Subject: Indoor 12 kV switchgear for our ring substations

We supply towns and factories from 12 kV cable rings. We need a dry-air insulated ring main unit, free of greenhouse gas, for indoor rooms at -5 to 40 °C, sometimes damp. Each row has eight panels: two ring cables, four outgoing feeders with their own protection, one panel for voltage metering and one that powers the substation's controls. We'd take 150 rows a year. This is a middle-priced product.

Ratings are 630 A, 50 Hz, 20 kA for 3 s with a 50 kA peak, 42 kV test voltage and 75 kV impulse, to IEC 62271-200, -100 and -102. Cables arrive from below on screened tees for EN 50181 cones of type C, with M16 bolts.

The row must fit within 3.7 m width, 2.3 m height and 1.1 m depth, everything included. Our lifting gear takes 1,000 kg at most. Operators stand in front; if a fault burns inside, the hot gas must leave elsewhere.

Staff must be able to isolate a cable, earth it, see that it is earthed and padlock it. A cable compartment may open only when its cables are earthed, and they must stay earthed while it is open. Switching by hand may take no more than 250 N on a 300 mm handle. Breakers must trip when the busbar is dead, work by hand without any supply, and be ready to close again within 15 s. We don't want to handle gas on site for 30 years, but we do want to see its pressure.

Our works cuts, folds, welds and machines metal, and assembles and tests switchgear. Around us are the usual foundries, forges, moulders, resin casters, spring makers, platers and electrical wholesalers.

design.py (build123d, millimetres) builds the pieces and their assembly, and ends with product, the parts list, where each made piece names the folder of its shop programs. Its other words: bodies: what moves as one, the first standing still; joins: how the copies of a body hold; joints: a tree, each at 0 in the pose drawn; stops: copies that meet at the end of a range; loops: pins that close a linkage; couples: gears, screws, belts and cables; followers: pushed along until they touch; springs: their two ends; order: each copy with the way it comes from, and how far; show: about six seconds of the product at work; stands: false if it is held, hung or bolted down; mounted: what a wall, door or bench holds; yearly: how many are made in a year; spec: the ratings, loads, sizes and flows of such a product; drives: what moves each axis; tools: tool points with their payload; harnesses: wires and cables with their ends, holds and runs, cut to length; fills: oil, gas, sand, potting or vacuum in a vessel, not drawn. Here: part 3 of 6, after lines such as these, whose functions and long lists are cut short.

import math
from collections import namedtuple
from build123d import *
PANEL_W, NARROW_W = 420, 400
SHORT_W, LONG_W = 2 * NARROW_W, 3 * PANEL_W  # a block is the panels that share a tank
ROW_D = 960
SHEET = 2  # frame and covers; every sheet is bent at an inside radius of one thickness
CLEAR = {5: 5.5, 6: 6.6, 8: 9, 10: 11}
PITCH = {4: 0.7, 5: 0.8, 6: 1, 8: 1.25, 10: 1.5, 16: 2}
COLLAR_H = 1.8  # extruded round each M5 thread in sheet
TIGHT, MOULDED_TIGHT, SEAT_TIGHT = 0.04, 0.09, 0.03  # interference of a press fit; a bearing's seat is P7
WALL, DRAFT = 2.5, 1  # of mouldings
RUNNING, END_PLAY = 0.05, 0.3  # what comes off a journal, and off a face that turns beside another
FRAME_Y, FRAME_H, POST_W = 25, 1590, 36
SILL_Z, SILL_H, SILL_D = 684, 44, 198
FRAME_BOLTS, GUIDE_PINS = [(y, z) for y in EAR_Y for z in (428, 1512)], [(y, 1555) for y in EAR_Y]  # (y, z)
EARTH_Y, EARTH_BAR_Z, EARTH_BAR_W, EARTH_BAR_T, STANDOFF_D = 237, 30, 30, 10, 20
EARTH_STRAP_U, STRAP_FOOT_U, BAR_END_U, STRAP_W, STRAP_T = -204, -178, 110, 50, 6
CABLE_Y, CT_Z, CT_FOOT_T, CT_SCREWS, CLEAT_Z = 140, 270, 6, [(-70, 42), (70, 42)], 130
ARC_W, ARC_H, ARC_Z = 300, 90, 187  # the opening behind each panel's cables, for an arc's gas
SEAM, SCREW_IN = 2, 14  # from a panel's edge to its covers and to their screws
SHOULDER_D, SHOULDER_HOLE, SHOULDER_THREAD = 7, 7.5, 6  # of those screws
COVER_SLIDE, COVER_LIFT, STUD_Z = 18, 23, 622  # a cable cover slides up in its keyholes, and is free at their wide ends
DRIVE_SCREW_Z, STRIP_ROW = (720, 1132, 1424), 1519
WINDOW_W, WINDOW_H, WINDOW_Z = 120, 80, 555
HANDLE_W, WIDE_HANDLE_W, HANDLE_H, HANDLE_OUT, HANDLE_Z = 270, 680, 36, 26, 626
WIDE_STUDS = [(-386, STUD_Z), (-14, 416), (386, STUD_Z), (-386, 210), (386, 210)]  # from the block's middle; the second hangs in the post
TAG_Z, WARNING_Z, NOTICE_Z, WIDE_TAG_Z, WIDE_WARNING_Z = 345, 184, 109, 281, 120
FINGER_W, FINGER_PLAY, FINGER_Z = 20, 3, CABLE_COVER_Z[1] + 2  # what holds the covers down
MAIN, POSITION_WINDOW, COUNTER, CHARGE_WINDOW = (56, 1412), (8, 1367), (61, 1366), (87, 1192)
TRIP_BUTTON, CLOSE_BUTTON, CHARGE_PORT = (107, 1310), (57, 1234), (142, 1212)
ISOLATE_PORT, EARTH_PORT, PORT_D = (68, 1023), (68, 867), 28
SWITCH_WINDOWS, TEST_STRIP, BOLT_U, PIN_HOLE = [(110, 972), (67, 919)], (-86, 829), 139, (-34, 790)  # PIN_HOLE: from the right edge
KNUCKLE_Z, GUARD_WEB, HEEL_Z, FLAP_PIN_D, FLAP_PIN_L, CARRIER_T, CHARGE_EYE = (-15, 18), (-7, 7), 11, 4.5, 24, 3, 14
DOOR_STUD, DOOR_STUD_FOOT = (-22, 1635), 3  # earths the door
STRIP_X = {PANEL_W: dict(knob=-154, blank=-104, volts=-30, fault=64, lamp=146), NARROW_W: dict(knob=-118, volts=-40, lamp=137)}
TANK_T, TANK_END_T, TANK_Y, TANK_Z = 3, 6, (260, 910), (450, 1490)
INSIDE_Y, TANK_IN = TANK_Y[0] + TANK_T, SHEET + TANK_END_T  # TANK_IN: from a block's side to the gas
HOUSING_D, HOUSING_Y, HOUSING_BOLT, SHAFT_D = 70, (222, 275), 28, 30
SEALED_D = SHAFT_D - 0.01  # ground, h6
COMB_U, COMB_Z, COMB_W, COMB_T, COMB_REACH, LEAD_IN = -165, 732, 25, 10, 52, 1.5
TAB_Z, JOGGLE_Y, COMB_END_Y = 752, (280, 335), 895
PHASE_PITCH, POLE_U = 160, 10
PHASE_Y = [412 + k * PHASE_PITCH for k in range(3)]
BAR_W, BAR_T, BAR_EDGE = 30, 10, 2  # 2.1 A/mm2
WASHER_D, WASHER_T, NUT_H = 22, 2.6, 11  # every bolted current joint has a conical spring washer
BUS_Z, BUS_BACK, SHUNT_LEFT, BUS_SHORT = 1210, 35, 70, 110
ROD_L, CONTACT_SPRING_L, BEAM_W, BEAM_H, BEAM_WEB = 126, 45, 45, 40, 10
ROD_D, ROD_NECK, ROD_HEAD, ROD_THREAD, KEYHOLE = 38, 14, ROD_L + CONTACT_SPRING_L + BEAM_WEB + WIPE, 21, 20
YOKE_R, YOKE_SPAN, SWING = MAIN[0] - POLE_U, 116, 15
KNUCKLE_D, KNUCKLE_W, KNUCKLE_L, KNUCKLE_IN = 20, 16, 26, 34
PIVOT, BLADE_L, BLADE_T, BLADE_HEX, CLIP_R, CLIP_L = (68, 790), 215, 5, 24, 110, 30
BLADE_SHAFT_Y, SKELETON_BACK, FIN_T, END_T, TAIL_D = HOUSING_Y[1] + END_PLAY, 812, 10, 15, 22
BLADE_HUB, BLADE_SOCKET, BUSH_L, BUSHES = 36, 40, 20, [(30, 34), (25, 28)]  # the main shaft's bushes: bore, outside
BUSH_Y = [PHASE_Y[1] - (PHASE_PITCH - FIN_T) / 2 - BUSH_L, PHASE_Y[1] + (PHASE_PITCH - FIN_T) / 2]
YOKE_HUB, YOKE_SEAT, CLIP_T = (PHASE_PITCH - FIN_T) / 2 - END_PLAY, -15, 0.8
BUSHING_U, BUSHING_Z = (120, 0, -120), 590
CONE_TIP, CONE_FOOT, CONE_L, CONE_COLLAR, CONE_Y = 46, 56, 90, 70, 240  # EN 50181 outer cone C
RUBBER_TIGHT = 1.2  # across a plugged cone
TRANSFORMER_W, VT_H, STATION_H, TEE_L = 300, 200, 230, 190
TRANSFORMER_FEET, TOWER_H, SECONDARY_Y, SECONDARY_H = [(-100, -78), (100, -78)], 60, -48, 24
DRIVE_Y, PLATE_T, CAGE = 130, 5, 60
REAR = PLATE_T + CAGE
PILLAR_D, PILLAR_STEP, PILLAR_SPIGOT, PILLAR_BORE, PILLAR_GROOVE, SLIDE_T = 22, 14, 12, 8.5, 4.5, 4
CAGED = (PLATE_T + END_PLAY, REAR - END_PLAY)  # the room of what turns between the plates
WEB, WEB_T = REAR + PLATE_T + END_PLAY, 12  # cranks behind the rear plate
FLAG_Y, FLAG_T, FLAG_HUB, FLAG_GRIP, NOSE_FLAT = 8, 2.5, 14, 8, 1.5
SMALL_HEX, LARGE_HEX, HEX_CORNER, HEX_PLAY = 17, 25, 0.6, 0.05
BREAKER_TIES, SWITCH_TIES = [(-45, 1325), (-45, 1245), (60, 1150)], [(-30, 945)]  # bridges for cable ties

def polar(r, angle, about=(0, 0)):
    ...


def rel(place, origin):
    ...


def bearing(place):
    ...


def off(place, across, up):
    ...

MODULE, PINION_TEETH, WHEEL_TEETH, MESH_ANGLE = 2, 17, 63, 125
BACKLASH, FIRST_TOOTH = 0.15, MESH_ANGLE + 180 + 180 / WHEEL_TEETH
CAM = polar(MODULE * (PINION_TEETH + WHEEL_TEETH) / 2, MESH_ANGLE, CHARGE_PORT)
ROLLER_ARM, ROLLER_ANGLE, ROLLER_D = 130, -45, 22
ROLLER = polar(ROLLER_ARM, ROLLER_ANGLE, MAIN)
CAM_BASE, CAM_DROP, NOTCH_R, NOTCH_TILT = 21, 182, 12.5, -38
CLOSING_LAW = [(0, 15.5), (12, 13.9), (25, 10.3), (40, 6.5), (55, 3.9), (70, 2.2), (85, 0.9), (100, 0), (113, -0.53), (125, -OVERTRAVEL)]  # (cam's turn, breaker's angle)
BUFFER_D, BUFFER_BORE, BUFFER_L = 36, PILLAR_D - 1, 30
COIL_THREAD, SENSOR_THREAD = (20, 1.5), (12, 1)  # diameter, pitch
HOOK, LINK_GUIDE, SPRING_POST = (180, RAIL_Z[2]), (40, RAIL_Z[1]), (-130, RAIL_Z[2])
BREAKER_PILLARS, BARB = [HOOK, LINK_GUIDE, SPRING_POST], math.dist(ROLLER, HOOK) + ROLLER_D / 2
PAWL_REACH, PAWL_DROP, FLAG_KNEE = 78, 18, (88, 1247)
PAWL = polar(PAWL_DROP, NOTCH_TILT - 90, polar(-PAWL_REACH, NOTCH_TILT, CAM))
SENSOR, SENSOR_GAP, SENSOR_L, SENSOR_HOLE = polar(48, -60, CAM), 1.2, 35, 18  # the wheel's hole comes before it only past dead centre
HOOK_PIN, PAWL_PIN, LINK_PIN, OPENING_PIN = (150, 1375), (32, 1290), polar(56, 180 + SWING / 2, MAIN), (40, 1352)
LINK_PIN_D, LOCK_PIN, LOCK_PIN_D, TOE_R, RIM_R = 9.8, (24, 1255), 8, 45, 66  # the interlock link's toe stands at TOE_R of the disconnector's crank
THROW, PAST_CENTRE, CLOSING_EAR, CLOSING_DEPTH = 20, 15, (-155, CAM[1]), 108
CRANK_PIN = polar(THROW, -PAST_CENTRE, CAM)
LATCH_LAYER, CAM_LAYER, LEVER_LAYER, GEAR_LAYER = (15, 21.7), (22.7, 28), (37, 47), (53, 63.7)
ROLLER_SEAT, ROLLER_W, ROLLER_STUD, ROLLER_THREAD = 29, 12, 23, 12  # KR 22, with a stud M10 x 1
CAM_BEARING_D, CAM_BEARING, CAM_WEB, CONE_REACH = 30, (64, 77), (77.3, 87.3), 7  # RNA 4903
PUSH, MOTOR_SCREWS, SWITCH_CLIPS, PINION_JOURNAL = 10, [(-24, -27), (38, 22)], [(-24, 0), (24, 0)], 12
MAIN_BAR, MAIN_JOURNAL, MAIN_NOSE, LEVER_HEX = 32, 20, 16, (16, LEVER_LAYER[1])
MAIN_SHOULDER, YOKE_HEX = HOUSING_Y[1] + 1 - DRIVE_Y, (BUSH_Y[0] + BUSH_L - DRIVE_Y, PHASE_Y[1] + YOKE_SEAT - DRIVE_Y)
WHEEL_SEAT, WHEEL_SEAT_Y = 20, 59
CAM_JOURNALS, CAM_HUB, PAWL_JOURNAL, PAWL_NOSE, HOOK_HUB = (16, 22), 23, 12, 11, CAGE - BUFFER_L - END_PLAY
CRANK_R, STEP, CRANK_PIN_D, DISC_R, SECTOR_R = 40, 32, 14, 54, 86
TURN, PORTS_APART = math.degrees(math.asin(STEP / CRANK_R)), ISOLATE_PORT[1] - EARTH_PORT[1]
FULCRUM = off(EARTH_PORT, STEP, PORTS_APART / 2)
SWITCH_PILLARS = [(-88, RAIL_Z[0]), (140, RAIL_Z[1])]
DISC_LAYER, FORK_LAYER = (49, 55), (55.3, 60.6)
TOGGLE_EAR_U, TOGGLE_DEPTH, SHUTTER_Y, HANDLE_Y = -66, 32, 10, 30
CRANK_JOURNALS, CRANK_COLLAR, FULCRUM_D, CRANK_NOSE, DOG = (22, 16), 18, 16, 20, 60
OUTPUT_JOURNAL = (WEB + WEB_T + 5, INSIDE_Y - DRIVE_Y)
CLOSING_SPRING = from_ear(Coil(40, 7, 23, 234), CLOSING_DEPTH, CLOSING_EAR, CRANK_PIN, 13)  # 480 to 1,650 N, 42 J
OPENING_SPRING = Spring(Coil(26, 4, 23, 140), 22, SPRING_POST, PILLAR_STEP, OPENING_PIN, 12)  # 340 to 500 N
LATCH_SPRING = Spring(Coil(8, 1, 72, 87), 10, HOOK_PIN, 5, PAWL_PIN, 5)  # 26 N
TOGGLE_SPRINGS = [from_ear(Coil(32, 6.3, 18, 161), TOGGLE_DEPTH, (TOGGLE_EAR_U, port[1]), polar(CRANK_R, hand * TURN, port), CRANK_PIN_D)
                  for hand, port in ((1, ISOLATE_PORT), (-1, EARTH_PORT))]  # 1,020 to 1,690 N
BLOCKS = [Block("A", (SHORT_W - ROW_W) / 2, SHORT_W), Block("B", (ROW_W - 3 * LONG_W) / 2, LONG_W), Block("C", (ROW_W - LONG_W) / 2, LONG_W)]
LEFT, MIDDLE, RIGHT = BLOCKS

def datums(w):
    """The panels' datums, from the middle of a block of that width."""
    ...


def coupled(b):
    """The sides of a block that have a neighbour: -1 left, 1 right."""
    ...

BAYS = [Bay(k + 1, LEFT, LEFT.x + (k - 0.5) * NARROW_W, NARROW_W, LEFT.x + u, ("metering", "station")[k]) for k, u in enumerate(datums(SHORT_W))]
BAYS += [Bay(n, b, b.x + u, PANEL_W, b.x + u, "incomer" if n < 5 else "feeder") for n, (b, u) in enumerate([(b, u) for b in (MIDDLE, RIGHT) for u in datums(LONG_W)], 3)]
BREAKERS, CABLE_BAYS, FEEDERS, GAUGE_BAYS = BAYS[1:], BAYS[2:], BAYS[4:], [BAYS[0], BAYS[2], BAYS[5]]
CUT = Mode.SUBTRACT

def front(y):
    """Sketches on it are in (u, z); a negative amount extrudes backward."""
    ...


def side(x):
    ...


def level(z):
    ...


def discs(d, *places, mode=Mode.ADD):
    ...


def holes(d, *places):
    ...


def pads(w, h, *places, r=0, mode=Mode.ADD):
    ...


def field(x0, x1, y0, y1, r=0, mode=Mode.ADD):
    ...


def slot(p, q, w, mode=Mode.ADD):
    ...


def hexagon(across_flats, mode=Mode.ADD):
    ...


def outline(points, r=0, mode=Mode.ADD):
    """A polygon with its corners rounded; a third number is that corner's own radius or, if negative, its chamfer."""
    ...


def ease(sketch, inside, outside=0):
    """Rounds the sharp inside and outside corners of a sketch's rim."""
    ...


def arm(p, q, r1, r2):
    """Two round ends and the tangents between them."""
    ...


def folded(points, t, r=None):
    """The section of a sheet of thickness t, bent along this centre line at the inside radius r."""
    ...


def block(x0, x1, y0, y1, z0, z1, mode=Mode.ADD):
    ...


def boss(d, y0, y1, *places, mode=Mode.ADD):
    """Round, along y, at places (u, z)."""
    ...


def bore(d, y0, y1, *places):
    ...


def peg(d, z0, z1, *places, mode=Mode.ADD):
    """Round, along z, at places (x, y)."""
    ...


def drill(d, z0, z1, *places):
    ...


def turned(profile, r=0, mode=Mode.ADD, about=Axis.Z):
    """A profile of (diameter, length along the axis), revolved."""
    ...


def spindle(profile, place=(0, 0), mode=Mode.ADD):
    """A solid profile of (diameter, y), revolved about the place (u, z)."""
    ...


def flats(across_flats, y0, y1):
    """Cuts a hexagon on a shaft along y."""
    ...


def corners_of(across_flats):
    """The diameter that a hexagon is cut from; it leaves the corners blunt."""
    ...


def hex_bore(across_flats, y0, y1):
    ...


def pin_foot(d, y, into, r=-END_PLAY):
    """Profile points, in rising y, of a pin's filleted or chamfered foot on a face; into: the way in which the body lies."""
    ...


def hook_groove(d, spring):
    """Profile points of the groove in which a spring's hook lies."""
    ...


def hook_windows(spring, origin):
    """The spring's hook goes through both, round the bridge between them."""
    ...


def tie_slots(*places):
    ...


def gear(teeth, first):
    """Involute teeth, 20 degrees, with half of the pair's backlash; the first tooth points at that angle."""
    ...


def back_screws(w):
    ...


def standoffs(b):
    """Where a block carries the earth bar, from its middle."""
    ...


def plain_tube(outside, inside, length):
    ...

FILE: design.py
def make_pole_beam():
    """Presses the three contact springs; the rods' heads enter its keyholes. About the middle pole."""
    poles = (-PHASE_PITCH, 0, PHASE_PITCH)
    with BuildPart() as beam:
        block(-BEAM_W / 2, BEAM_W / 2, -PHASE_PITCH - 30, SKELETON_BACK + END_T - PHASE_Y[1], -BEAM_H / 2, BEAM_H / 2)
        with BuildSketch(level(-BEAM_H / 2)):
            for y in poles:
                slot((0, y), (0, y + KEYHOLE), 36)
        extrude(amount=BEAM_H - BEAM_WEB, mode=CUT)
        with BuildSketch():
            for y in poles:
                slot((0, y), (0, y + KEYHOLE), ROD_NECK + 0.4)
                discs(KEYHOLE + 1, (0, y + KEYHOLE))
        extrude(amount=BEAM_H, mode=CUT)
        with BuildSketch(side(BEAM_W / 2)):  # pockets for the yoke's knuckles
            pads(KNUCKLE_L + 0.4, KNUCKLE_D, (-YOKE_SPAN / 2, 0), (YOKE_SPAN / 2, 0), r=5.2)
        extrude(amount=-KNUCKLE_IN, mode=CUT)
    return beam.part


def make_yoke():
    """Two arms on the main shaft's hexagon; the hub runs between the skeleton's fins."""
    knuckle, d = polar(YOKE_R, 180 + SWING / 2), KNUCKLE_D - 0.2
    with BuildPart() as yoke:
        spindle([(42, -YOKE_HUB, -0.5), (42, YOKE_HUB, -0.5)])
        for y in (-YOKE_SPAN / 2, YOKE_SPAN / 2):
            with BuildSketch(front(y)):
                arm((0, 0), knuckle, 7, 5.5)
            extrude(amount=KNUCKLE_W / 2 - 1, both=True)
            fillet(yoke.edges(Select.NEW), 3)
            spindle([(9, y - KNUCKLE_L / 2), (d, y - KNUCKLE_W / 2), (d, y + KNUCKLE_W / 2), (9, y + KNUCKLE_L / 2)], knuckle)
        hex_bore(LARGE_HEX, -YOKE_HUB, YOKE_HUB)
        spindle([(LARGE_HEX - 2, YOKE_SEAT), (30, YOKE_SEAT + 3), (30, YOKE_HUB)], mode=CUT)
    return yoke.part


def nose_flat(d):
    """The flat that turns a flag."""
    block(-d / 2, d / 2, FLAG_Y - DRIVE_Y, FLAG_Y + FLAG_HUB - DRIVE_Y, d / 2 - NOSE_FLAT, d / 2, CUT)


def main_journals():
    """(diameter, from, to) of what runs in the bushes on both sides of the yoke."""
    near, far = (d - 0.06 for d, _ in BUSHES)
    return (near, BUSH_Y[0] - END_PLAY - DRIVE_Y, YOKE_HEX[0]), (far, YOKE_HEX[1], BUSH_Y[1] + BUSH_L - DRIVE_Y)


def make_main_shaft():
    """Along y, from the drive's front plate. Seals and bearing slide on from the front, over a lead-in."""
    nose, journal, corners = FLAG_Y - DRIVE_Y, MAIN_JOURNAL - RUNNING, corners_of(LARGE_HEX)
    (near, shoulder, _), (far, neck, end) = main_journals()
    with BuildPart() as shaft:
        spindle([(MAIN_NOSE - 2, nose), (MAIN_NOSE, nose + 1), (MAIN_NOSE, -4), (journal, -1), (journal, LEVER_HEX[0]), (LARGE_HEX - 1, LEVER_HEX[0]), (corners, LEVER_HEX[0] + 3),
                 (corners, LEVER_HEX[1]), (SEALED_D, LEVER_HEX[1] + 3), (SEALED_D, MAIN_SHOULDER), (MAIN_BAR, MAIN_SHOULDER), (MAIN_BAR, shoulder), (near, shoulder),
                 (near, YOKE_HEX[0]), (corners, YOKE_HEX[0]), (corners, YOKE_HEX[1] - 3), (far, neck), (far, end), (far - 3, end + 3)])
        for span in (LEVER_HEX, YOKE_HEX):
            flats(LARGE_HEX - HEX_PLAY, *span)
        nose_flat(MAIN_NOSE)
    return shaft.part


def busbar_screws(b):
    """Half a busbar's length, and the places of its threads."""
    reach = b.w / 2 - BUS_SHORT
    return reach, [u + POLE_U - SHUNT_LEFT for u in datums(b.w)] + [s * (reach - BAR_W / 2) for s in coupled(b)]


def make_busbar(b):
    """About the block's middle; it ends on a side bushing, or just past its last pole."""
    reach, screws = busbar_screws(b)
    with BuildPart() as bar:
        with BuildSketch(side(0)):
            RectangleRounded(BAR_W, BAR_T, BAR_EDGE)
        extrude(amount=reach, both=True)
        drill(10, -BAR_T, BAR_T, *[(x, 0) for x in screws])  # tapped M10
    return bar.part


# ======== Cable bay

def make_cable_tee():
    """Screened tee on a cone C; z = 0 is the cone's foot and the cable leaves toward -y."""
    with BuildPart() as tee:
        turned([(0, 0), (78, 0), (82, 60), (82, 95), (66, 102), (66, 175), (30, 185), (0, 185)])
        boss(54, -150, 0, (0, CONE_Y - CABLE_Y))
        boss(36, -TEE_L, -150, (0, CONE_Y - CABLE_Y))
        turned([(0, 0), (CONE_FOOT - RUBBER_TIGHT, 0), (CONE_TIP - RUBBER_TIGHT, CONE_L + 1), (16, CONE_L + 1), (16, CONE_L - 24), (0, CONE_L - 24)], mode=CUT)
    return tee.part


def make_current_transformer():
    """Three ring cores in one casting; its back in y = 0. Its foot is screwed on from the front."""
    reach = TANK_Y[0] - CABLE_Y
    with BuildPart() as ct:
        with BuildSketch():
            field(-168, 168, -reach - 52, -reach + 52, 45)
            field(-85, 85, -reach, 0)
            holes(56, *[(u, -reach) for u in BUSHING_U])
        extrude(amount=28, both=True)
        block(-85, 85, -CT_FOOT_T, 0, 0, 55)
        bore(CLEAR[5], -CT_FOOT_T, 0, *CT_SCREWS)
        bore(8, -2, 0, *CT_SCREWS)
    return ct.part


def cast_transformer(h):
    """Cast-resin body on a foot plate, with a fused socket for each phase. It slides in with its three leads and tees, which go on the cones as it does."""
    with BuildPart() as transformer:
        with BuildSketch():
            RectangleRounded(TRANSFORMER_W, 180, 8)
            holes(CLEAR[5], *TRANSFORMER_FEET)
        extrude(amount=6)
        with BuildSketch():  # these grooves run over the floor's collars
            pads(30, 180, *[(x, 0) for x, _ in TRANSFORMER_FEET])
        extrude(amount=COLLAR_H, mode=CUT)
        with BuildSketch(level(6)):
            RectangleRounded(TRANSFORMER_W, 132, 22)
        extrude(amount=h)
        fillet(transformer.edges().group_by(Axis.Z)[-1], 18)
        peg(58, h - 14, h + TOWER_H, *[(u, 0) for u in BUSHING_U])
        block(-30, 30, SECONDARY_Y - 14, SECONDARY_Y + 14, h - 12, h + SECONDARY_H)  # secondary terminals
    return transformer.part


def make_voltage_transformer():
    return cast_transformer(VT_H)


def make_station_transformer():
    return cast_transformer(STATION_H)


# ======== Breaker drive: each piece about its own axis, depths from the front plate's face

def breaker_plate(pillar_hole):
    left = CLOSING_EAR[0] + PLATE_T + 4
    outline([rel(p, MAIN) for p in ((left, 1372), (-20, 1372), (-20, 1445), (200, 1445), (200, 1168), (84, 1168), (58, 1092), (22, 1092), (-40, 1190), (left, 1214))], 8)
    holes(pillar_hole, *[rel(p, MAIN) for p in BREAKER_PILLARS])
    holes(PAWL_JOURNAL, rel(PAWL, MAIN))


def make_breaker_front_plate():
    with BuildPart() as plate:
        with BuildSketch(front(0)):
            breaker_plate(CLEAR[8])
            holes(MAIN_JOURNAL)
            holes(CAM_JOURNALS[0], rel(CAM, MAIN))
            tie_slots(*[rel(p, MAIN) for p in BREAKER_TIES])
            holes(COIL_THREAD[0], rel(TRIP_BUTTON, MAIN), rel(CLOSE_BUTTON, MAIN))
            holes(40, rel(CHARGE_PORT, MAIN))
            holes(5, *[rel(off(CHARGE_PORT, *p), MAIN) for p in MOTOR_SCREWS])  # M5
            holes(6, *SWITCH_CLIPS)  # the auxiliary switch clips in
        extrude(amount=-PLATE_T)
    return plate.part


def make_breaker_rear_plate():
    ear_u, ear_z = rel(CLOSING_EAR, MAIN)
    with BuildPart() as plate:
        with BuildSketch(front(REAR)):
            breaker_plate(PILLAR_SPIGOT)
            holes(SHAFT_D + 1)
            holes(CAM_BEARING_D - SEAT_TIGHT, rel(CAM, MAIN))
            holes(SENSOR_THREAD[0], rel(SENSOR, MAIN))
            holes(PINION_JOURNAL, rel(CHARGE_PORT, MAIN))
        extrude(amount=-PLATE_T)
        with BuildSketch(level(ear_z)):  # ear for the closing spring
            folded([(ear_u + 12, REAR + PLATE_T / 2), (ear_u - PLATE_T / 2, REAR + PLATE_T / 2), (ear_u - PLATE_T / 2, CLOSING_DEPTH + 20)], PLATE_T)
        extrude(amount=52, both=True)
        with BuildSketch(side(ear_u)):
            hook_windows(CLOSING_SPRING, MAIN)
        extrude(amount=-PLATE_T, mode=CUT)
    return plate.part


def make_pillar():
    """Pressed into the rear plate; its step guides a slide or link against that plate. The groove takes the opening spring's hook, or grease."""
    step, end, spigot = REAR - SLIDE_T - END_PLAY, REAR + PLATE_T - 0.2, PILLAR_SPIGOT + TIGHT
    with BuildPart() as pillar:
        spindle([(PILLAR_D - 1, PLATE_T), (PILLAR_D, PLATE_T + 0.5), (PILLAR_D, step - 0.5), (PILLAR_D - 1, step), (PILLAR_STEP, step), (PILLAR_STEP, REAR),
                 (spigot, REAR), (spigot, end - 0.6), (spigot - 0.5, end)])
        with BuildSketch(front(OPENING_SPRING.depth)):
            Circle(PILLAR_D)
            holes(OPENING_SPRING.start_pin)
        extrude(amount=PILLAR_GROOVE / 2, both=True, mode=CUT)
        bore(PILLAR_BORE, PLATE_T, end)
    return pillar.part


def make_cam_shaft():
    """Its hexagon drives the cam and the wheel, whose round seat is a press fit. The closing spring hooks on its crank pin, behind the needle bearing."""
    pin, small, large, corners = rel(CRANK_PIN, CAM), CAM_JOURNALS[0] - RUNNING, CAM_JOURNALS[1] - 0.01, corners_of(SMALL_HEX)
    d, (web, foot), seat = CLOSING_SPRING.end_pin + CLOSING_SPRING.coil.wire, CAM_WEB, WHEEL_SEAT + TIGHT
    with BuildPart() as shaft:
        with BuildSketch(front(web + 1)):
            arm((0, 0), pin, 18, 14)
        extrude(amount=web + 1 - foot)
        chamfer(shaft.edges().group_by(Axis.Y)[-1], 1)
        spindle([(small - 2, 0), (small, 1), (small, LATCH_LAYER[0]), (corners, LATCH_LAYER[0] + 3), (corners, WHEEL_SEAT_Y), (seat, WHEEL_SEAT_Y + 1),
                 (seat, GEAR_LAYER[1]), (large, GEAR_LAYER[1]), (large, web), (large + 3, web), *pin_foot(large + 3, web + 1, 1, -0.8)])
        spindle([*pin_foot(d, foot, -1, 2), *hook_groove(d, CLOSING_SPRING), (d, CLOSING_DEPTH + 10, -1.5)], pin)
        flats(SMALL_HEX - 2 * HEX_PLAY, LATCH_LAYER[0], WHEEL_SEAT_Y)
    return shaft.part


def roller_path():
    """Of the roller's middle, as the cam sees it while it closes the breaker."""
    points = [Vector(*rel(polar(ROLLER_ARM, ROLLER_ANGLE - angle, MAIN), CAM)).rotate(Axis.Z, turn) for turn, angle in CLOSING_LAW]
    points[0] = points[0].normalized() * (CAM_BASE + ROLLER_D / 2)
    return Edge.make_spline(points, [p.normalized().rotate(Axis.Z, 90) for p in (points[0], points[-1])], scale=False)


def make_cam(stock=0):
    """Turns clockwise, and carries the roller 1.6 past the trip hook's barb. Its hub has the notch into which the pawl drops at full charge. With stock: its casting."""
    path = roller_path()
    rise = [path @ (k / 16) + (path % (k / 16)).rotate(Axis.Z, 90) * (ROLLER_D / 2 - stock) for k in range(17)]
    base, peak, drop = CAM_BASE + stock, rise[-1].length, CAM_DROP + 2 * stock
    with BuildPart() as cam:
        with BuildSketch(front(CAM_LAYER[0])) as lobe:
            with BuildLine():
                Spline(*rise, tangents=[path % 0, path % 1])
                ThreePointArc(rise[-1], polar(peak, CAM_DROP - 3), polar(peak, drop))
                Line(polar(peak, drop), polar(base, drop))
                ThreePointArc(polar(base, drop), polar(base, 300), rise[0])
            make_face()
            ease(lobe, 7, 1.5)
        extrude(amount=CAM_LAYER[0] - CAM_LAYER[1])
        with BuildSketch(front(LATCH_LAYER[0])):
            Circle(base)
            with Locations(Rot(0, 0, NOTCH_TILT)):
                field(-2 * base, -stock, -2 * base, -NOTCH_R - stock, 3.2, CUT)
        extrude(amount=LATCH_LAYER[0] - CAM_LAYER[0])
        spindle([(CAM_HUB, CAGED[0]), *pin_foot(CAM_HUB, LATCH_LAYER[0], 1), *pin_foot(CAM_HUB, CAM_LAYER[1], -1, -1), (CAM_HUB, GEAR_LAYER[0])])
        if not stock:
            hex_bore(SMALL_HEX, 0, REAR)
    return cam.part


def make_charging_wheel():
    """Pressed on the cam shaft up to its shoulder; it keeps the shaft in its bearing. The motor runs as long as the sensor sees its steel;
    8 degrees before the latch the hole arrives, and the spring carries it on."""
    with BuildPart() as wheel:
        with BuildSketch(front(GEAR_LAYER[0])):
            gear(WHEEL_TEETH, FIRST_TOOTH)
            holes(SENSOR_HOLE, rel(SENSOR, CAM))
        extrude(amount=GEAR_LAYER[0] - GEAR_LAYER[1])
        hex_bore(SMALL_HEX, 0, REAR)
        bore(WHEEL_SEAT, WHEEL_SEAT_Y - 1, REAR)
    return wheel.part


def make_charging_motor():
    with BuildPart() as motor:
        with BuildSketch(front(0)):
            field(-32, 46, -35, 32, 6)
            holes(CLEAR[5], *MOTOR_SCREWS)
        extrude(amount=5)
        boss(58, -62, -5)  # worm wheel and freewheel
        boss(39.9, 0, 4)
        peg(36, -40, 16, (14, -36))
        peg(48, -135, -40, (14, -36))
        bore(14.1, -62, 4)
    return motor.part


def make_motor_shaft():
    with BuildPart() as shaft:
        with BuildSketch(front(20 - DRIVE_Y)):
            hexagon(17)  # for the hand crank
        extrude(amount=-25)
        boss(14, 45 - DRIVE_Y, GEAR_LAYER[0])
        with BuildSketch(front(GEAR_LAYER[0] - 1)):
            gear(PINION_TEETH, MESH_ANGLE)
        extrude(amount=GEAR_LAYER[0] - GEAR_LAYER[1] - 2)
        boss(PINION_JOURNAL - RUNNING, GEAR_LAYER[1], REAR + PLATE_T)
    return shaft.part


def make_main_lever():
    """Four arms: for the roller, the buffer, the interlock link and the opening spring."""
    roller, link, spring, post = (rel(p, MAIN) for p in (ROLLER, LINK_PIN, OPENING_PIN, HOOK))
    reach, (near, far), pin = math.hypot(*post), LEVER_LAYER, OPENING_SPRING.end_pin
    stop = bearing(post) + math.degrees(math.asin((BUFFER_D / 2 + 10) / reach)) + SWING
    with BuildPart() as lever:
        with BuildSketch(front(near)) as arms:
            arm((0, 0), roller, 24, 12)
            slot((0, 0), polar(reach, stop), 20)
            arm((0, 0), link, 16, 9)
            arm((0, 0), spring, 22, 10)
            ease(arms, 4)
        extrude(amount=near - far)
        spindle([(38, CAGED[0]), (38, near - 3), (44, near)])
        spindle([(pin, PLATE_T + 1, -1), (pin, near - 1.5), (pin + 3, near)], spring)  # the front plate keeps the hook on
        spindle([(16, far), (15, REAR - SLIDE_T - 0.5), (LINK_PIN_D, REAR - SLIDE_T - 0.5), (LINK_PIN_D, REAR - 0.5, -0.5)], link)
        boss(ROLLER_D, ROLLER_SEAT, ROLLER_SEAT + ROLLER_STUD, roller)
        bore(10, 0, REAR, roller)  # M10 x 1 at the back
        hex_bore(LARGE_HEX, 0, REAR)
    return lever.part


def make_buffer():
    return plain_tube(BUFFER_D, BUFFER_BORE, BUFFER_L)


def make_roller():
    with BuildPart() as roller:
        boss(ROLLER_D, ROLLER_SEAT - ROLLER_W - 0.6, ROLLER_SEAT - 0.6)
        boss(17.5, ROLLER_SEAT - ROLLER_W - 1.2, ROLLER_SEAT)
        boss(10, ROLLER_SEAT, ROLLER_SEAT + ROLLER_STUD)
        hex_bore(5, 0, ROLLER_SEAT - 8)
    return roller.part


def on_hook(along, lift):
    """A place on the trip hook: so far toward the roller, and lifted across that line."""
    way = bearing(rel(ROLLER, HOOK))
    return polar(lift, way - 90, polar(along, way))


def make_trip_hook(stock=0):
    """Its barb holds the roller; the trip plunger's cone lifts its tail. With stock: its casting."""
    face, under = BARB - stock, ROLLER_D / 2
    tail = sum(a * b for a, b in zip(rel(TRIP_BUTTON, HOOK), on_hook(0, 1))) + 1.2
    corners = ((0, -8, 0), (28, under, 6), (face, under, 5), (face, -2.5, 0), (BARB + 4, -2.5, 2), (72, 7, 3), (72, tail, 1), (88, tail, 2), (88, tail + 8, 2), (56, tail + 8, 10), (0, 16, 0))
    with BuildPart() as hook:
        with BuildSketch(front(LATCH_LAYER[0])) as plate:
            outline([(*on_hook(along, lift), r) for along, lift, r in corners])
            arm((0, 0), rel(HOOK_PIN, HOOK), 12, 6)
            discs(37)
            ease(plate, 2)
        extrude(amount=LATCH_LAYER[0] - LATCH_LAYER[1])
        spindle([(34, CAGED[0] - stock), *pin_foot(34, LATCH_LAYER[0], 1, -1), *pin_foot(34, LATCH_LAYER[1], -1, -1), (34, HOOK_HUB)])
        latch_pin(rel(HOOK_PIN, HOOK))
        bore(PILLAR_D + 2 * RUNNING - 4 * stock, 0, REAR)
    return hook.part


def latch_pin(place):
    """For the latch spring; the front plate keeps its hook on."""
    spindle([(LATCH_SPRING.end_pin, PLATE_T + 0.6, -0.5), (LATCH_SPRING.end_pin, LATCH_LAYER[0] - 1), (LATCH_SPRING.end_pin + 2, LATCH_LAYER[0])], place)


def make_closing_pawl():
    """Stands in the cam's notch; the closing plunger's cone wedges its tail aside, unless the interlock link stands before its rear pin. Its nose carries the charge flag."""
    top, button, lock, journal = PAWL_DROP - NOTCH_R, rel(CLOSE_BUTTON, PAWL), rel(LOCK_PIN, PAWL), PAWL_JOURNAL - RUNNING
    tip = [(*polar(up, NOTCH_TILT + 90, polar(along, NOTCH_TILT)), r) for along, up, r in ((0, top, 0), (PAWL_REACH - 0.3, top, 3.4), (PAWL_REACH, 0, 0), (PAWL_REACH, top - 10, 1))]
    heel, toe = (polar(along, -3, off(button, 0, -1.1)) for along in (-10, 15))
    with BuildPart() as pawl:
        with BuildSketch(front(LATCH_LAYER[0])) as plate:
            outline([*tip, (heel[0], -44, 5), (*heel, 2), (*toe, 2), (*off(toe, 0, -8), 3), (*off(heel, -8, -12), 6), (*off(lock, -7, -3), 5), (-7, 0)])
            discs(22)
            ease(plate, 2)
        extrude(amount=LATCH_LAYER[0] - LATCH_LAYER[1])
        spindle([(PAWL_NOSE, FLAG_Y - DRIVE_Y, -1), (PAWL_NOSE, -3), (journal, -1), (journal, CAGED[0], -END_PLAY), (15, CAGED[0]), *pin_foot(15, LATCH_LAYER[0], 1, -1),
                 *pin_foot(15, LATCH_LAYER[1], -1, -1), (15, CAGED[1]), (journal, CAGED[1], -END_PLAY), (journal, REAR + PLATE_T)])
        spindle([*pin_foot(LOCK_PIN_D + 2, LATCH_LAYER[1], -1, -0.5), (LOCK_PIN_D, REAR - 2 * SLIDE_T), (LOCK_PIN_D, REAR - 0.6, -0.5)], lock)
        latch_pin(rel(PAWL_PIN, PAWL))
        nose_flat(PAWL_NOSE)
    return pawl.part


def make_interlock_link():
    """Hangs on the main lever's pin; with the breaker closed its toe stands in a notch of the disconnector's crank. Between the notches the crank's rim
    lifts it further, and its lug then bars the closing pawl."""
    guide, knee, (u, toe), lock = rel(LINK_GUIDE, LINK_PIN), (0, -200), rel(off(ISOLATE_PORT, 0, TOE_R), LINK_PIN), rel(LOCK_PIN, LINK_PIN)
    travel, pin = RIM_R - TOE_R, LINK_PIN_D / 2
    lug = off(lock, -LOCK_PIN_D / 2 - 0.8, 1 - travel)
    with BuildPart() as link:
        with BuildSketch(front(REAR - 0.15)) as blank:
            slot((0, 0), knee, 16)
            field(-12, 12, -travel - 15, 13, 5)
            field(0, lug[0], lug[1] - 14, lug[1])
            slot(knee, off(guide, 0, 14), 16)
            outline([(guide[0] - 15, toe), (guide[0] + 15, toe), (guide[0] + 15, toe + 10, 2), (u + 7, toe + 10, 0), (u + 7, toe + 26), off(guide, 15, 20), off(guide, -15, 20)], 4)
            ease(blank, 1)
            field(-pin - 0.6, pin + 0.5, -travel - pin - 3, pin, 2, CUT)
            slot(off(guide, 0, 1.5), off(guide, 0, -travel - 1), PILLAR_STEP + 0.3, CUT)
        extrude(amount=SLIDE_T)
        with BuildSketch(side(u)):
            folded([(REAR - 0.15 - SLIDE_T / 2, toe + 14), (REAR - 0.15 - SLIDE_T / 2, toe + SLIDE_T / 2), (REAR - 20, toe + SLIDE_T / 2)], SLIDE_T)
        extrude(amount=7, both=True)
    return link.part


def make_release_coil():
    with BuildPart() as coil:
        boss(36, -55, 0)
        chamfer(coil.edges().filter_by(GeomType.CIRCLE), 1)
        boss(20, 0, PLATE_T)
        bore(8.1, -55, -30)
        bore(12.1, -30, PLATE_T)
    return coil.part


def make_plunger():
    """Hand button at the front, cone at the back; pushed home, its tip stops short of the cam's lobe."""
    cone = PUSH - LATCH_LAYER[0]
    with BuildPart() as plunger:
        turned([(0, DRIVE_Y + 6), (22, DRIVE_Y + 6), (24, DRIVE_Y + 4), (24, DRIVE_Y - 4), (8, DRIVE_Y - 4), (8, 59 + PUSH), (14, 59 + PUSH), (14, 55 + PUSH), (8, 55 + PUSH),
                (8, 30), (12, 30), (12, cone), (2, cone - CONE_REACH), (0, cone - CONE_REACH)])
    return plunger.part


def make_auxiliary_switch():
    """Sits round the main shaft's nose, with the operations counter in front."""
    counter = rel(COUNTER, MAIN)
    with BuildPart() as switch:
        with BuildSketch(front(0)):
            field(-28, 28, -56, 26, 5)
        extrude(amount=80)
        with BuildSketch(front(-80)):
            pads(32, 18, counter, r=2)
        extrude(amount=DRIVE_Y - 80 - 6)
        boss(6, 0, PLATE_T, *SWITCH_CLIPS)
        boss(7, PLATE_T, PLATE_T + 2, *SWITCH_CLIPS)
        bore(MAIN_NOSE + 0.2, -80, 0)
        bore(MAIN_JOURNAL + 1, -5, 0)
    return switch.part


def make_charge_sensor():
    with BuildPart() as sensor:
        peg(12, 0, SENSOR_L)
        with BuildSketch(level(REAR + PLATE_T - GEAR_LAYER[1] - SENSOR_GAP)):
            hexagon(17)
        extrude(amount=4)
    return sensor.part


def flag_arm(seat, disc, *path):
    """A hub, pressed on the flat of a shaft's nose, and an arm to its window."""
    with BuildPart() as flag:
        with BuildSketch(front(0)) as vane:
            for p, q in zip(((0, 0), *path), path):
                slot(p, q, 10)
            discs(disc, path[-1])
            discs(seat + 8)
            ease(vane, 3)
        extrude(amount=-FLAG_T)
        spindle([(seat + 2 * FLAG_T + 0.5, FLAG_T), (seat + 2 * FLAG_T, FLAG_HUB)])
        with BuildSketch(front(FLAG_GRIP)) as land:
            discs(seat - MOULDED_TIGHT)
            field(-seat, seat, (seat - MOULDED_TIGHT) / 2 - NOSE_FLAT, seat, mode=CUT)
        extrude(amount=FLAG_GRIP, mode=CUT)
        extrude(land.sketch, amount=FLAG_GRIP - FLAG_HUB, taper=-5 * DRAFT, mode=CUT)  # leads the nose in
    return flag.part


def make_position_flag():
    return flag_arm(MAIN_NOSE, 24, rel(POSITION_WINDOW, MAIN))


def make_charge_flag():
    """It leaves its window altogether while the pawl is out of the notch."""
    return flag_arm(PAWL_NOSE, CHARGE_EYE + 1.5, rel(FLAG_KNEE, PAWL), rel(CHARGE_WINDOW, PAWL))


# ======== Drive of the three-position switch

def about_pivot(depth):
    """Sketches on it are in (u, z), for a piece whose origin is the blades' pivot."""
    return front(depth).shift_origin((-PIVOT[0], depth, -PIVOT[1]))


def switch_plate(journal, pillar_hole):
    left = TOGGLE_EAR_U + PLATE_T + 3
    outline([(left, 1064), (74, 1064), (118, 1100), (118, 1128), (162, 1128), (162, 1080), (130, 1000), (130, 783), (14, 783), (-30, 688), (-104, 688), (-104, 722), (left, 770)], 6)
    holes(pillar_hole, *SWITCH_PILLARS)
    holes(journal, ISOLATE_PORT, EARTH_PORT)

def make_switch_front_plate():
    """The ends of its arc slots stop the cranks; its left flange reaches the rear plate and anchors both springs."""
    ear = TOGGLE_EAR_U - PIVOT[0]
    with BuildPart() as plate:
        with BuildSketch(about_pivot(0)):
            switch_plate(CRANK_JOURNALS[0], CLEAR[8])
            tie_slots(*SWITCH_TIES)
            for port in (ISOLATE_PORT, EARTH_PORT):
                SlotArc(Edge.make_three_point_arc(*[polar(CRANK_R, a, port) for a in (0.25 - TURN, 0, TURN - 0.25)]), CRANK_PIN_D + 0.4, mode=CUT)
        extrude(amount=-PLATE_T)
        with BuildSketch(level(EARTH_PORT[1] - PIVOT[1] - 30)):
            folded([(ear + 12, PLATE_T / 2), (ear - PLATE_T / 2, PLATE_T / 2), (ear - PLATE_T / 2, REAR)], PLATE_T)
        extrude(amount=PORTS_APART + 60)
        with BuildSketch(side(ear)):
            for spring in TOGGLE_SPRINGS:
                hook_windows(spring, PIVOT)
        extrude(amount=-PLATE_T, mode=CUT)
    return plate.part


def make_switch_rear_plate():
    with BuildPart() as plate:
        with BuildSketch(about_pivot(REAR)):
            switch_plate(CRANK_JOURNALS[1], PILLAR_SPIGOT)
        extrude(amount=-PLATE_T)
    return plate.part


def make_operating_crank(hand):
    """hand 1: the disconnector's; -1: the earthing switch's. The spring passes over centre between its two webs. Its sector locks the other crank.
    The handle goes on its pilot and has two dogs like its own; the play between them lets the spring throw the crank home ahead of the hand."""
    spring, hollow, nose = polar(CRANK_R, hand * TURN), -90 if hand > 0 else 90 - 2 * TURN, HANDLE_Y - DRIVE_Y
    (large, small), pin = (d - 2 * RUNNING for d in CRANK_JOURNALS), CRANK_PIN_D
    with BuildPart() as crank:
        spindle([(12, nose, -1.5), (12, nose + 25), (CRANK_NOSE, nose + 25), (CRANK_NOSE, -6), (large, -1), *pin_foot(large, CAGED[0], 1)])
        with BuildSketch(front(nose + 8)):
            for way in (0, 180):
                outline([(0, 0), polar(CRANK_NOSE, way - DOG / 2), polar(CRANK_NOSE, way + DOG / 2)])
            discs(12)
            Circle(CRANK_NOSE / 2, mode=Mode.INTERSECT)
        extrude(amount=-17)
        with BuildSketch(front(CAGED[0])):
            arm((0, 0), spring, 17, 12)
        extrude(amount=-10)
        with BuildSketch(front(DISC_LAYER[0])) as disc:
            outline([(0, 0), *[polar(2 * SECTOR_R, hollow + a) for a in (0, 60, 120)]])
            Circle(SECTOR_R, mode=Mode.INTERSECT)
            holes(2 * SECTOR_R + 1, polar(PORTS_APART, hollow))
            Circle(RIM_R if hand > 0 else DISC_R)
            if hand > 0:  # notches for the interlock link: square as far as the breaker lifts it, then flared
                half = [(TOE_R - 2, 8), (TOE_R + 12, 8), (TOE_R + 17, 34), (RIM_R + 2, 34)]
                with PolarLocations(0, 2, 90, 2 * TURN, endpoint=True):
                    outline(half + [(x, -y) for x, y in reversed(half)], mode=CUT)
            ease(disc, 1.5, 1)
        extrude(amount=DISC_LAYER[0] - DISC_LAYER[1])
        spindle([(pin, 0, -0.5), *pin_foot(pin, CAGED[0], 1), *pin_foot(pin, CAGED[0] + 10, -1, -2), *pin_foot(pin, DISC_LAYER[0], 1, -2)], spring)
        spindle([*pin_foot(pin, DISC_LAYER[1], -1), (pin, FORK_LAYER[1], -0.5)], polar(CRANK_R, hand * (TURN - 90)))
        spindle([*pin_foot(CRANK_COLLAR, DISC_LAYER[1], -1, -1), (CRANK_COLLAR, CAGED[1]), (small, CAGED[1], -END_PLAY), (small, REAR + PLATE_T)])
    return crank.part


def make_floating_lever():
    """A fork at each end for the cranks' pins; its stud turns in the slide."""
    with BuildPart() as lever:
        with BuildSketch(front(FORK_LAYER[0])) as plate:
            outline([(-15, -68), (15, -68), (22, 0, 40), (15, 68), (-15, 68), (-22, 0, 40)], 4)
            for s in (-1, 1):
                slot((0, s * 38), (0, s * 80), CRANK_PIN_D + 0.2, CUT)
            ease(plate, 0, 1.5)
        extrude(amount=-PLATE_T)
        spindle([*pin_foot(FULCRUM_D - 2 * RUNNING, FORK_LAYER[0] + PLATE_T, -1), (FULCRUM_D - 2 * RUNNING, CAGED[1])])
    return lever.part


def make_switch_slide():
    """A U of sheet. Its rear leg turns the blades; its front leg shows the position, bars the wrong port and holds the cable cover down unless earthed."""
    rear, ahead, bottom, knee, pillar = REAR - END_PLAY / 2, SHUTTER_Y - DRIVE_Y, 693, 20, SWITCH_PILLARS[0]
    foot, finger, (left, right) = bottom + 1.5 * SLIDE_T + 3, (BOLT_U - FINGER_W / 2, BOLT_U + FINGER_W / 2), (48, 120)
    with BuildPart() as slide:
        with BuildSketch(about_pivot(rear)):
            outline([(-106, SILL_Z + 2), (-8, SILL_Z + 2), (8, foot), (130, foot), (152, 845), (152, 890), (120, 964), (80, 964), (left, 890), (left, 790), (-106, 720)], 4)
            holes(FULCRUM_D, FULCRUM)
            slot(EARTH_PORT, off(EARTH_PORT, 2 * STEP, 0), CRANK_COLLAR + 0.3, CUT)
            slot(pillar, off(pillar, 2 * STEP, 0), PILLAR_STEP + 0.3, CUT)
            slot(polar(CRANK_R, TURN - 90, off(PIVOT, 0, 1)), off(PIVOT, STEP, -CRANK_R - 1), CRANK_PIN_D + 0.2, CUT)
        extrude(amount=SLIDE_T)
        with BuildSketch(about_pivot(ahead)):
            outline([(42, foot + knee), (finger[0], foot + knee), (finger[0], FINGER_Z, 1), (finger[1], FINGER_Z), (finger[1], 820), (166, 850), (166, 1048), (42, 1048)], 4)
            slot(EARTH_PORT, off(EARTH_PORT, STEP, 0), PORT_D, CUT)
            slot(off(ISOLATE_PORT, STEP, 0), off(ISOLATE_PORT, 2 * STEP, 0), PORT_D, CUT)
        extrude(amount=-SLIDE_T)
        with BuildSketch(side(left - PIVOT[0])):
            near, far = ahead + SLIDE_T / 2, rear - SLIDE_T / 2
            folded([(y, z - PIVOT[1]) for y, z in ((near, foot + knee + 2), (near, bottom + knee), (near + knee, bottom), (far, bottom), (far, foot + 2))], SLIDE_T)
        extrude(amount=right - left)
    return slide.part


def make_output_crank():
    """Its journal enters bearing and seals over a lead-in, and its hexagon plugs dry into the blade shaft. The drive's rear plate keeps it in."""
    pin, socket = polar(CRANK_R, -90 - TURN), BLADE_SHAFT_Y - DRIVE_Y
    end = socket + BLADE_SOCKET
    with BuildPart() as crank:
        with BuildSketch(front(WEB)):
            arm((0, 0), pin, 20, 11)
        extrude(amount=-WEB_T)
        chamfer(crank.edges().group_by(Axis.Y)[-1], 1)
        spindle([(CRANK_PIN_D, REAR - SLIDE_T - 2, -1), *pin_foot(CRANK_PIN_D, WEB, 1, -2)], pin)
        spindle([*pin_foot(SHAFT_D - 1, WEB + WEB_T, -1, 3), (SHAFT_D - 1, OUTPUT_JOURNAL[0]), (SEALED_D, OUTPUT_JOURNAL[0]), (SEALED_D, OUTPUT_JOURNAL[1]),
                 (24, OUTPUT_JOURNAL[1] + 10), (24, socket), (corners_of(SMALL_HEX), socket), (corners_of(SMALL_HEX), end - 2), (SMALL_HEX - 1, end)])
        flats(SMALL_HEX, socket, end)
    return crank.part


# ======== Tension springs

def spring_pivots(s):
    return [Vector(u, DRIVE_Y + s.depth, z) for u, z in (s.start, s.end)]


def spring_length(s):
    """Over the middle of the wire, from hook to hook."""
    return math.dist(s.start, s.end) + (s.start_pin + s.end_pin) / 2 + s.coil.wire


def make_tension_spring(s):
    (outer, wire, *_), length = s.coil, spring_length(s)
    mean = outer - wire
    with BuildPart() as spring:
        peg(outer, mean, length / 2)
        drill(mean - wire, mean, length / 2)
        with BuildSketch(level(mean / 2)):
            discs(wire, (mean / 2, 0))
        revolve(axis=Axis((0, 0, mean / 2), (0, 1, 0)), revolution_arc=225)
        peg(wire, mean / 2, mean, (mean / 2, 0))
        split(bisect_by=Plane.XY)
        mirror(about=level(length / 2))
    return spring.part


# ======== Standard parts

def make_hex_bolt(length):
    """ISO 4017 M8"""
    with BuildPart() as bolt:
        with BuildSketch():
            hexagon(13)
        extrude(amount=5.3)
        peg(8, -length, 0)
    return bolt.part


def make_flange_bolt():
    """DIN 6921 M8 x 25"""
    with BuildPart() as bolt:
        turned([(0, -25), (8, -25), (8, 0), (18, 0), (18, 1.2), (12, 2.6), (0, 2.6)])
        with BuildSketch():
            hexagon(13)
        extrude(amount=8.1)
    return bolt.part


def make_pan_screw(length):
    """ISO 7045 M5"""
    with BuildPart() as screw:
        peg(9.5, 0, 3.7)
        fillet(screw.edges().group_by(Axis.Z)[-1], 2)
        with BuildSketch(level(3.7)):
            Rectangle(4.8, 1)
            Rectangle(1, 4.8)
        extrude(amount=-2.2, mode=CUT)
        peg(5, -length, 0)
    return screw.part


def make_earth_screw():
    """M5 x 10, with a captive toothed washer that bites through the paint; the washer lies on z = 0."""
    with BuildPart() as screw:
        with BuildSketch():
            Circle(4.8)
            with PolarLocations(4.8, 10):
                Rectangle(1.4, 1.6)
        extrude(amount=1)
        add(Pos(0, 0, 1) * make_pan_screw(10))
    return screw.part


def make_earth_stud():
    """Welded on at z = 0. A ring terminal lies between its foot and its flange nut."""
    nut = DOOR_STUD_FOOT + 1
    with BuildPart() as stud:
        turned([(0, 0), (12, 0), (12, DOOR_STUD_FOOT), (5, DOOR_STUD_FOOT), (5, nut), (11.8, nut), (11.8, nut + 1), (5, nut + 1), (5, nut + 9, -0.5), (0, nut + 9)])
        with BuildSketch(level(nut)):
            hexagon(8)
        extrude(amount=5)
    return stud.part


def make_shoulder_screw():
    """Its shoulder seats on the frame, so that the head doesn't dish the cover."""
    with BuildPart() as screw:
        add(make_pan_screw(FRAME_Y + SHOULDER_THREAD))
        peg(SHOULDER_D, -FRAME_Y, 0)
    return screw.part


def make_button_screw(length):
    """ISO 7380 M8"""
    d, head, high, key = 8, 14, 4.4, 5
    with BuildPart() as screw:
        with BuildSketch(Plane.XZ):
            with BuildLine():
                Polyline((0.6 * key, high), (0, high), (0, -length), (d / 2, -length), (d / 2, 0), (head / 2, 0), (head / 2, 0.15 * high))
                RadiusArc((0.6 * key, high), (head / 2, 0.15 * high), 0.6 * head)
            make_face()
        revolve(axis=Axis.Z)
        with BuildSketch(level(high)):
            hexagon(key)
        extrude(amount=-0.6 * high, mode=CUT)
    return screw.part


def make_joint_screw(length):
    """M10, with a captive conical spring washer, which lies on z = 0, pressed flat."""
    with BuildPart() as screw:
        peg(WASHER_D, 0, WASHER_T)
        with BuildSketch(level(WASHER_T)):
            hexagon(16)
        extrude(amount=6.4)
        peg(10, WASHER_T - length, 0)
    return screw.part


def make_joint_nut():
    """M10, with the same washer."""
    with BuildPart() as nut:
        peg(WASHER_D, 0, WASHER_T)
        with BuildSketch():
            hexagon(16)
        extrude(amount=NUT_H)
        drill(10, 0, NUT_H)
    return nut.part


# ======== Parts list, with the place of every copy

PIECES, PLACES = {}, {}  # PLACES: name -> {block or panel: [locations]}
HERE, FACING, BACKWARD, DOWNWARD = Pos(0, 0, 0), Rot(90, 0, 0), Rot(-90, 0, 0), Rot(180, 0, 0)
THROWN = Rot(0, -2 * TURN, 0)  # the blades and their shafts are modelled as they stand in service

PAINTED, GALVANISED = ("steel DC01", "#c6cac3 paint"), ("galvanised steel DX51D", "zinc steel")
STAINLESS, ALUMINIUM, COPPER = ("stainless steel 304", "stainless steel"), ("aluminium 6061-T6", "aluminium"), ("copper ETP", "copper")
PLATED, SHAFTING, SPRING_STEEL = ("mild steel S235", "zinc steel"), ("alloy steel 42CrMo4", "blackened steel"), ("spring steel", "blackened steel")
TURNED, SCREW_STEEL = ("free-cutting steel 11SMnPb30", "zinc steel"), ("steel, class 8.8", "zinc steel")
EPOXY, LAMINATE, RUBBER = ("cast epoxy", "#8a3324 plastic"), ("G10 laminate", "#c9c27a plastic"), ("rubber EPDM", "black rubber")
BLACK, WHITE, RED, GREEN, YELLOW = "#1c1d1f", "#eeeeec", "#c0262c", "#14935a", "#e8c81c"


def plastic(colour, material="PC-ABS V0"):
    return material, colour + " plastic"


def made(name, stuff, places, **more):
    PIECES[name] = {"folder": name.lower().replace(" ", "_"), "material": stuff[0], "finish": stuff[1], **more}
    PLACES[name] = places


def bought(name, what, stuff, grams, places, **more):
    PIECES[name] = {"bought": what, "material": stuff[0], "finish": stuff[1], "grams": grams, **more}
    PLACES[name] = places


def standard(name, what, places):
    PIECES[name], PLACES[name] = {"bought": what}, places


def thread(male, d, pitch, start, end):
    """start, end: points, or heights on the z axis."""
    point = lambda p: list(p) if isinstance(p, tuple) else [0, 0, p]
    return {"male": male, "d": d, "pitch": pitch, "from": point(start), "to": point(end)}


def shoulder_screws(name, places):
    bought(name, "pan head shoulder screw 7 x 25, M5 x 6, zinc plated", SCREW_STEEL, 10, places, threads=[thread(True, 5, PITCH[5], -FRAME_Y, -FRAME_Y - SHOULDER_THREAD)])


def joint_screws(name, length, places):
    bought(name, f"hex screw M10 x {length} with captive conical spring washer, class 8.8, zinc plated, DIN 6900", SCREW_STEEL, 17 + 0.6 * length, places,
           threads=[thread(True, 10, PITCH[10], 0, WASHER_T - length)])


def joint_nuts(name, places):
    bought(name, "hex nut M10 with captive conical spring washer, class 8, zinc plated", SCREW_STEEL, 16, places, threads=[thread(False, 10, PITCH[10], WASHER_T, NUT_H)])


def each(owners, places=(HERE,), about="x"):
    """Places, or a function of the owner that gives them, about each block's middle or each panel's datum."""
    return {o: [Pos(getattr(o, about), 0, 0) * p for p in (places(o) if callable(places) else places)] for o in owners}


def centred(bays, places=(HERE,)):
    return each(bays, places, "mid")


def upright(y, *places):
    return [Pos(u, y, z) for u, z in places]


def facing(y, *places):
    return [Pos(u, y, z) * FACING for u, z in places]


def thrown(y, *places):
    return [Pos(u, y, z) * THROWN for u, z in places]


def backward(y, *places):
    return [Pos(u, y, z) * BACKWARD for u, z in places]


def sideways(b, sides, inset, *places):
    """Pointing out of a block's ends, at places (y, z)."""
    return [Plane((s * (b.w / 2 - inset), y, z), (0, s, 0), (s, 0, 0)).location for s in sides for y, z in places]


def poles(z, across=0, back=0, turn=0):
    return [Pos(POLE_U + across, y + back, z) * Rot(0, 0, turn) for y in PHASE_Y]


def strung(*springs):
    """The hooks lie square to their pins."""
    return [Plane(a, Vector(0, 1, 0).cross(b - a), b - a).offset(-(s.start_pin + s.coil.wire) / 2).location for s, (a, b) in zip(springs, map(spring_pivots, springs))]


def on_strip(key):
    return lambda bay: facing(0, (STRIP_X[bay.w][key], STRIP_ROW))


def studs_of(bay):
    return facing(0, *[(s * (bay.w / 2 - SCREW_IN), STUD_Z) for s in (-1, 1)])


def shafts_of(bay):
    return [PIVOT] + [MAIN] * (bay in BREAKERS)


def both_sizes(name, stuff, places):
    made("Short " + name, stuff, each([LEFT], places))
    made("Long " + name, stuff, each([MIDDLE, RIGHT], places))


def both_widths(name, stuff, places):
    made("Narrow " + name, stuff, centred(BAYS[:2], places))
    made(name.capitalize(), stuff, centred(CABLE_BAYS, places))


# ---- Frame
made("Left end wall", PAINTED, each([LEFT], [Pos(-SHORT_W / 2, 0, 0)]))
made("Right end wall", PAINTED, each([RIGHT], [Pos(LONG_W / 2, 0, 0)]))
made("Left inner wall", GALVANISED, each([MIDDLE, RIGHT], [Pos(-LONG_W / 2, 0, 0)]))
made("Right inner wall", GALVANISED, each([LEFT, MIDDLE], lambda b: [Pos(b.w / 2, 0, 0)]))
made("Post", GALVANISED, each([LEFT]))
made("Partition", GALVANISED, each([MIDDLE, RIGHT], [Pos(s * PANEL_W / 2, 0, 0) for s in (-1, 1)]))
both_sizes("floor pan", GALVANISED, [HERE])
both_sizes("back sheet", GALVANISED, [HERE])
both_sizes("cross rail", GALVANISED, [Pos(0, 0, z) for z in (SILL_Z, FRAME_H)])
made("Arc flap", GALVANISED, each(BAYS, backward(TANK_Y[0] + SHEET, (0, ARC_Z + 4))))
made("Cable bracket", GALVANISED, each(CABLE_BAYS, [Pos(0, TANK_Y[0], CLEAT_Z)]))
made("Cable seal", RUBBER, each(CABLE_BAYS, [Pos(0, CABLE_Y, SHEET)]))
made("Earth standoff", STAINLESS, each(BLOCKS, lambda b: [Pos(x, EARTH_Y, SHEET) for x in standoffs(b)]))
made("Earth bar", COPPER, {LEFT: [Pos(0, EARTH_Y, EARTH_BAR_Z)]})
both_sizes("earth link", COPPER, [Pos(COMB_U, EARTH_Y, TAB_Z - BAR_T)])
made("Earth strap", COPPER, each(GAUGE_BAYS, [Pos(0, EARTH_Y, 0)]))
joint_screws("Strap screw", 30, each(BAYS, lambda bay: [Pos(COMB_U, EARTH_Y, TAB_Z + COMB_T + STRAP_T * (bay in GAUGE_BAYS))]))
joint_screws("Earth bolt", 30, each(BLOCKS, lambda b: [Pos(x, EARTH_Y, EARTH_BAR_Z + EARTH_BAR_T + STRAP_T * (k == 0)) for k, x in enumerate(standoffs(b))]))
standard("End screw", "ISO7380 M8x12", each([LEFT, RIGHT], lambda b: sideways(b, [-coupled(b)[0]], 0, *FRAME_BOLTS)))
standard("Coupling screw", "ISO4017 M8x40", each([LEFT, MIDDLE], lambda b: [p * DOWNWARD for p in sideways(b, [1], TANK_IN, *FRAME_BOLTS)]))
standard("Back screw", "ISO7045 M5x8", each(BLOCKS, lambda b: backward(ROW_D, *back_screws(b.w))))

# ---- Cable covers; the wide one belongs to the left block
made("Cable cover", PAINTED, centred(CABLE_BAYS))
made("Wide cover", PAINTED, each([LEFT]))
made("Gap shield", PAINTED, each([LEFT], [Pos(s * NARROW_W / 2, 0, 0) for s in (-1, 1)]) | centred(CABLE_BAYS))
made("Cover handle", PAINTED, centred(CABLE_BAYS, [Pos(0, 0, HANDLE_Z)]))
made("Wide handle", PAINTED, each([LEFT], [Pos(0, 0, HANDLE_Z)]))
made("Cover stud", ("mild steel S235", PAINTED[1]), each([LEFT], facing(0, *WIDE_STUDS)) | centred(CABLE_BAYS, studs_of))
made("Window pane", plastic("#34383a", "PC"), each([LEFT], facing(SHEET + 3, (-NARROW_W / 2, WINDOW_Z))) | centred(CABLE_BAYS, facing(SHEET + 3, (0, WINDOW_Z))))
made("Panel tag", plastic(RED, "acrylic"), each([LEFT], facing(0, (0, WIDE_TAG_Z))) | centred(CABLE_BAYS, facing(0, (0, TAG_Z))))
made("Warning plate", plastic(YELLOW, "acrylic"), each([LEFT], facing(0, (0, WIDE_WARNING_Z))) | centred(CABLE_BAYS, facing(0, (0, WARNING_Z))))
made("Notice plate", plastic(YELLOW, "acrylic"), centred(BAYS[2:4], facing(0, (0, NOTICE_Z))))
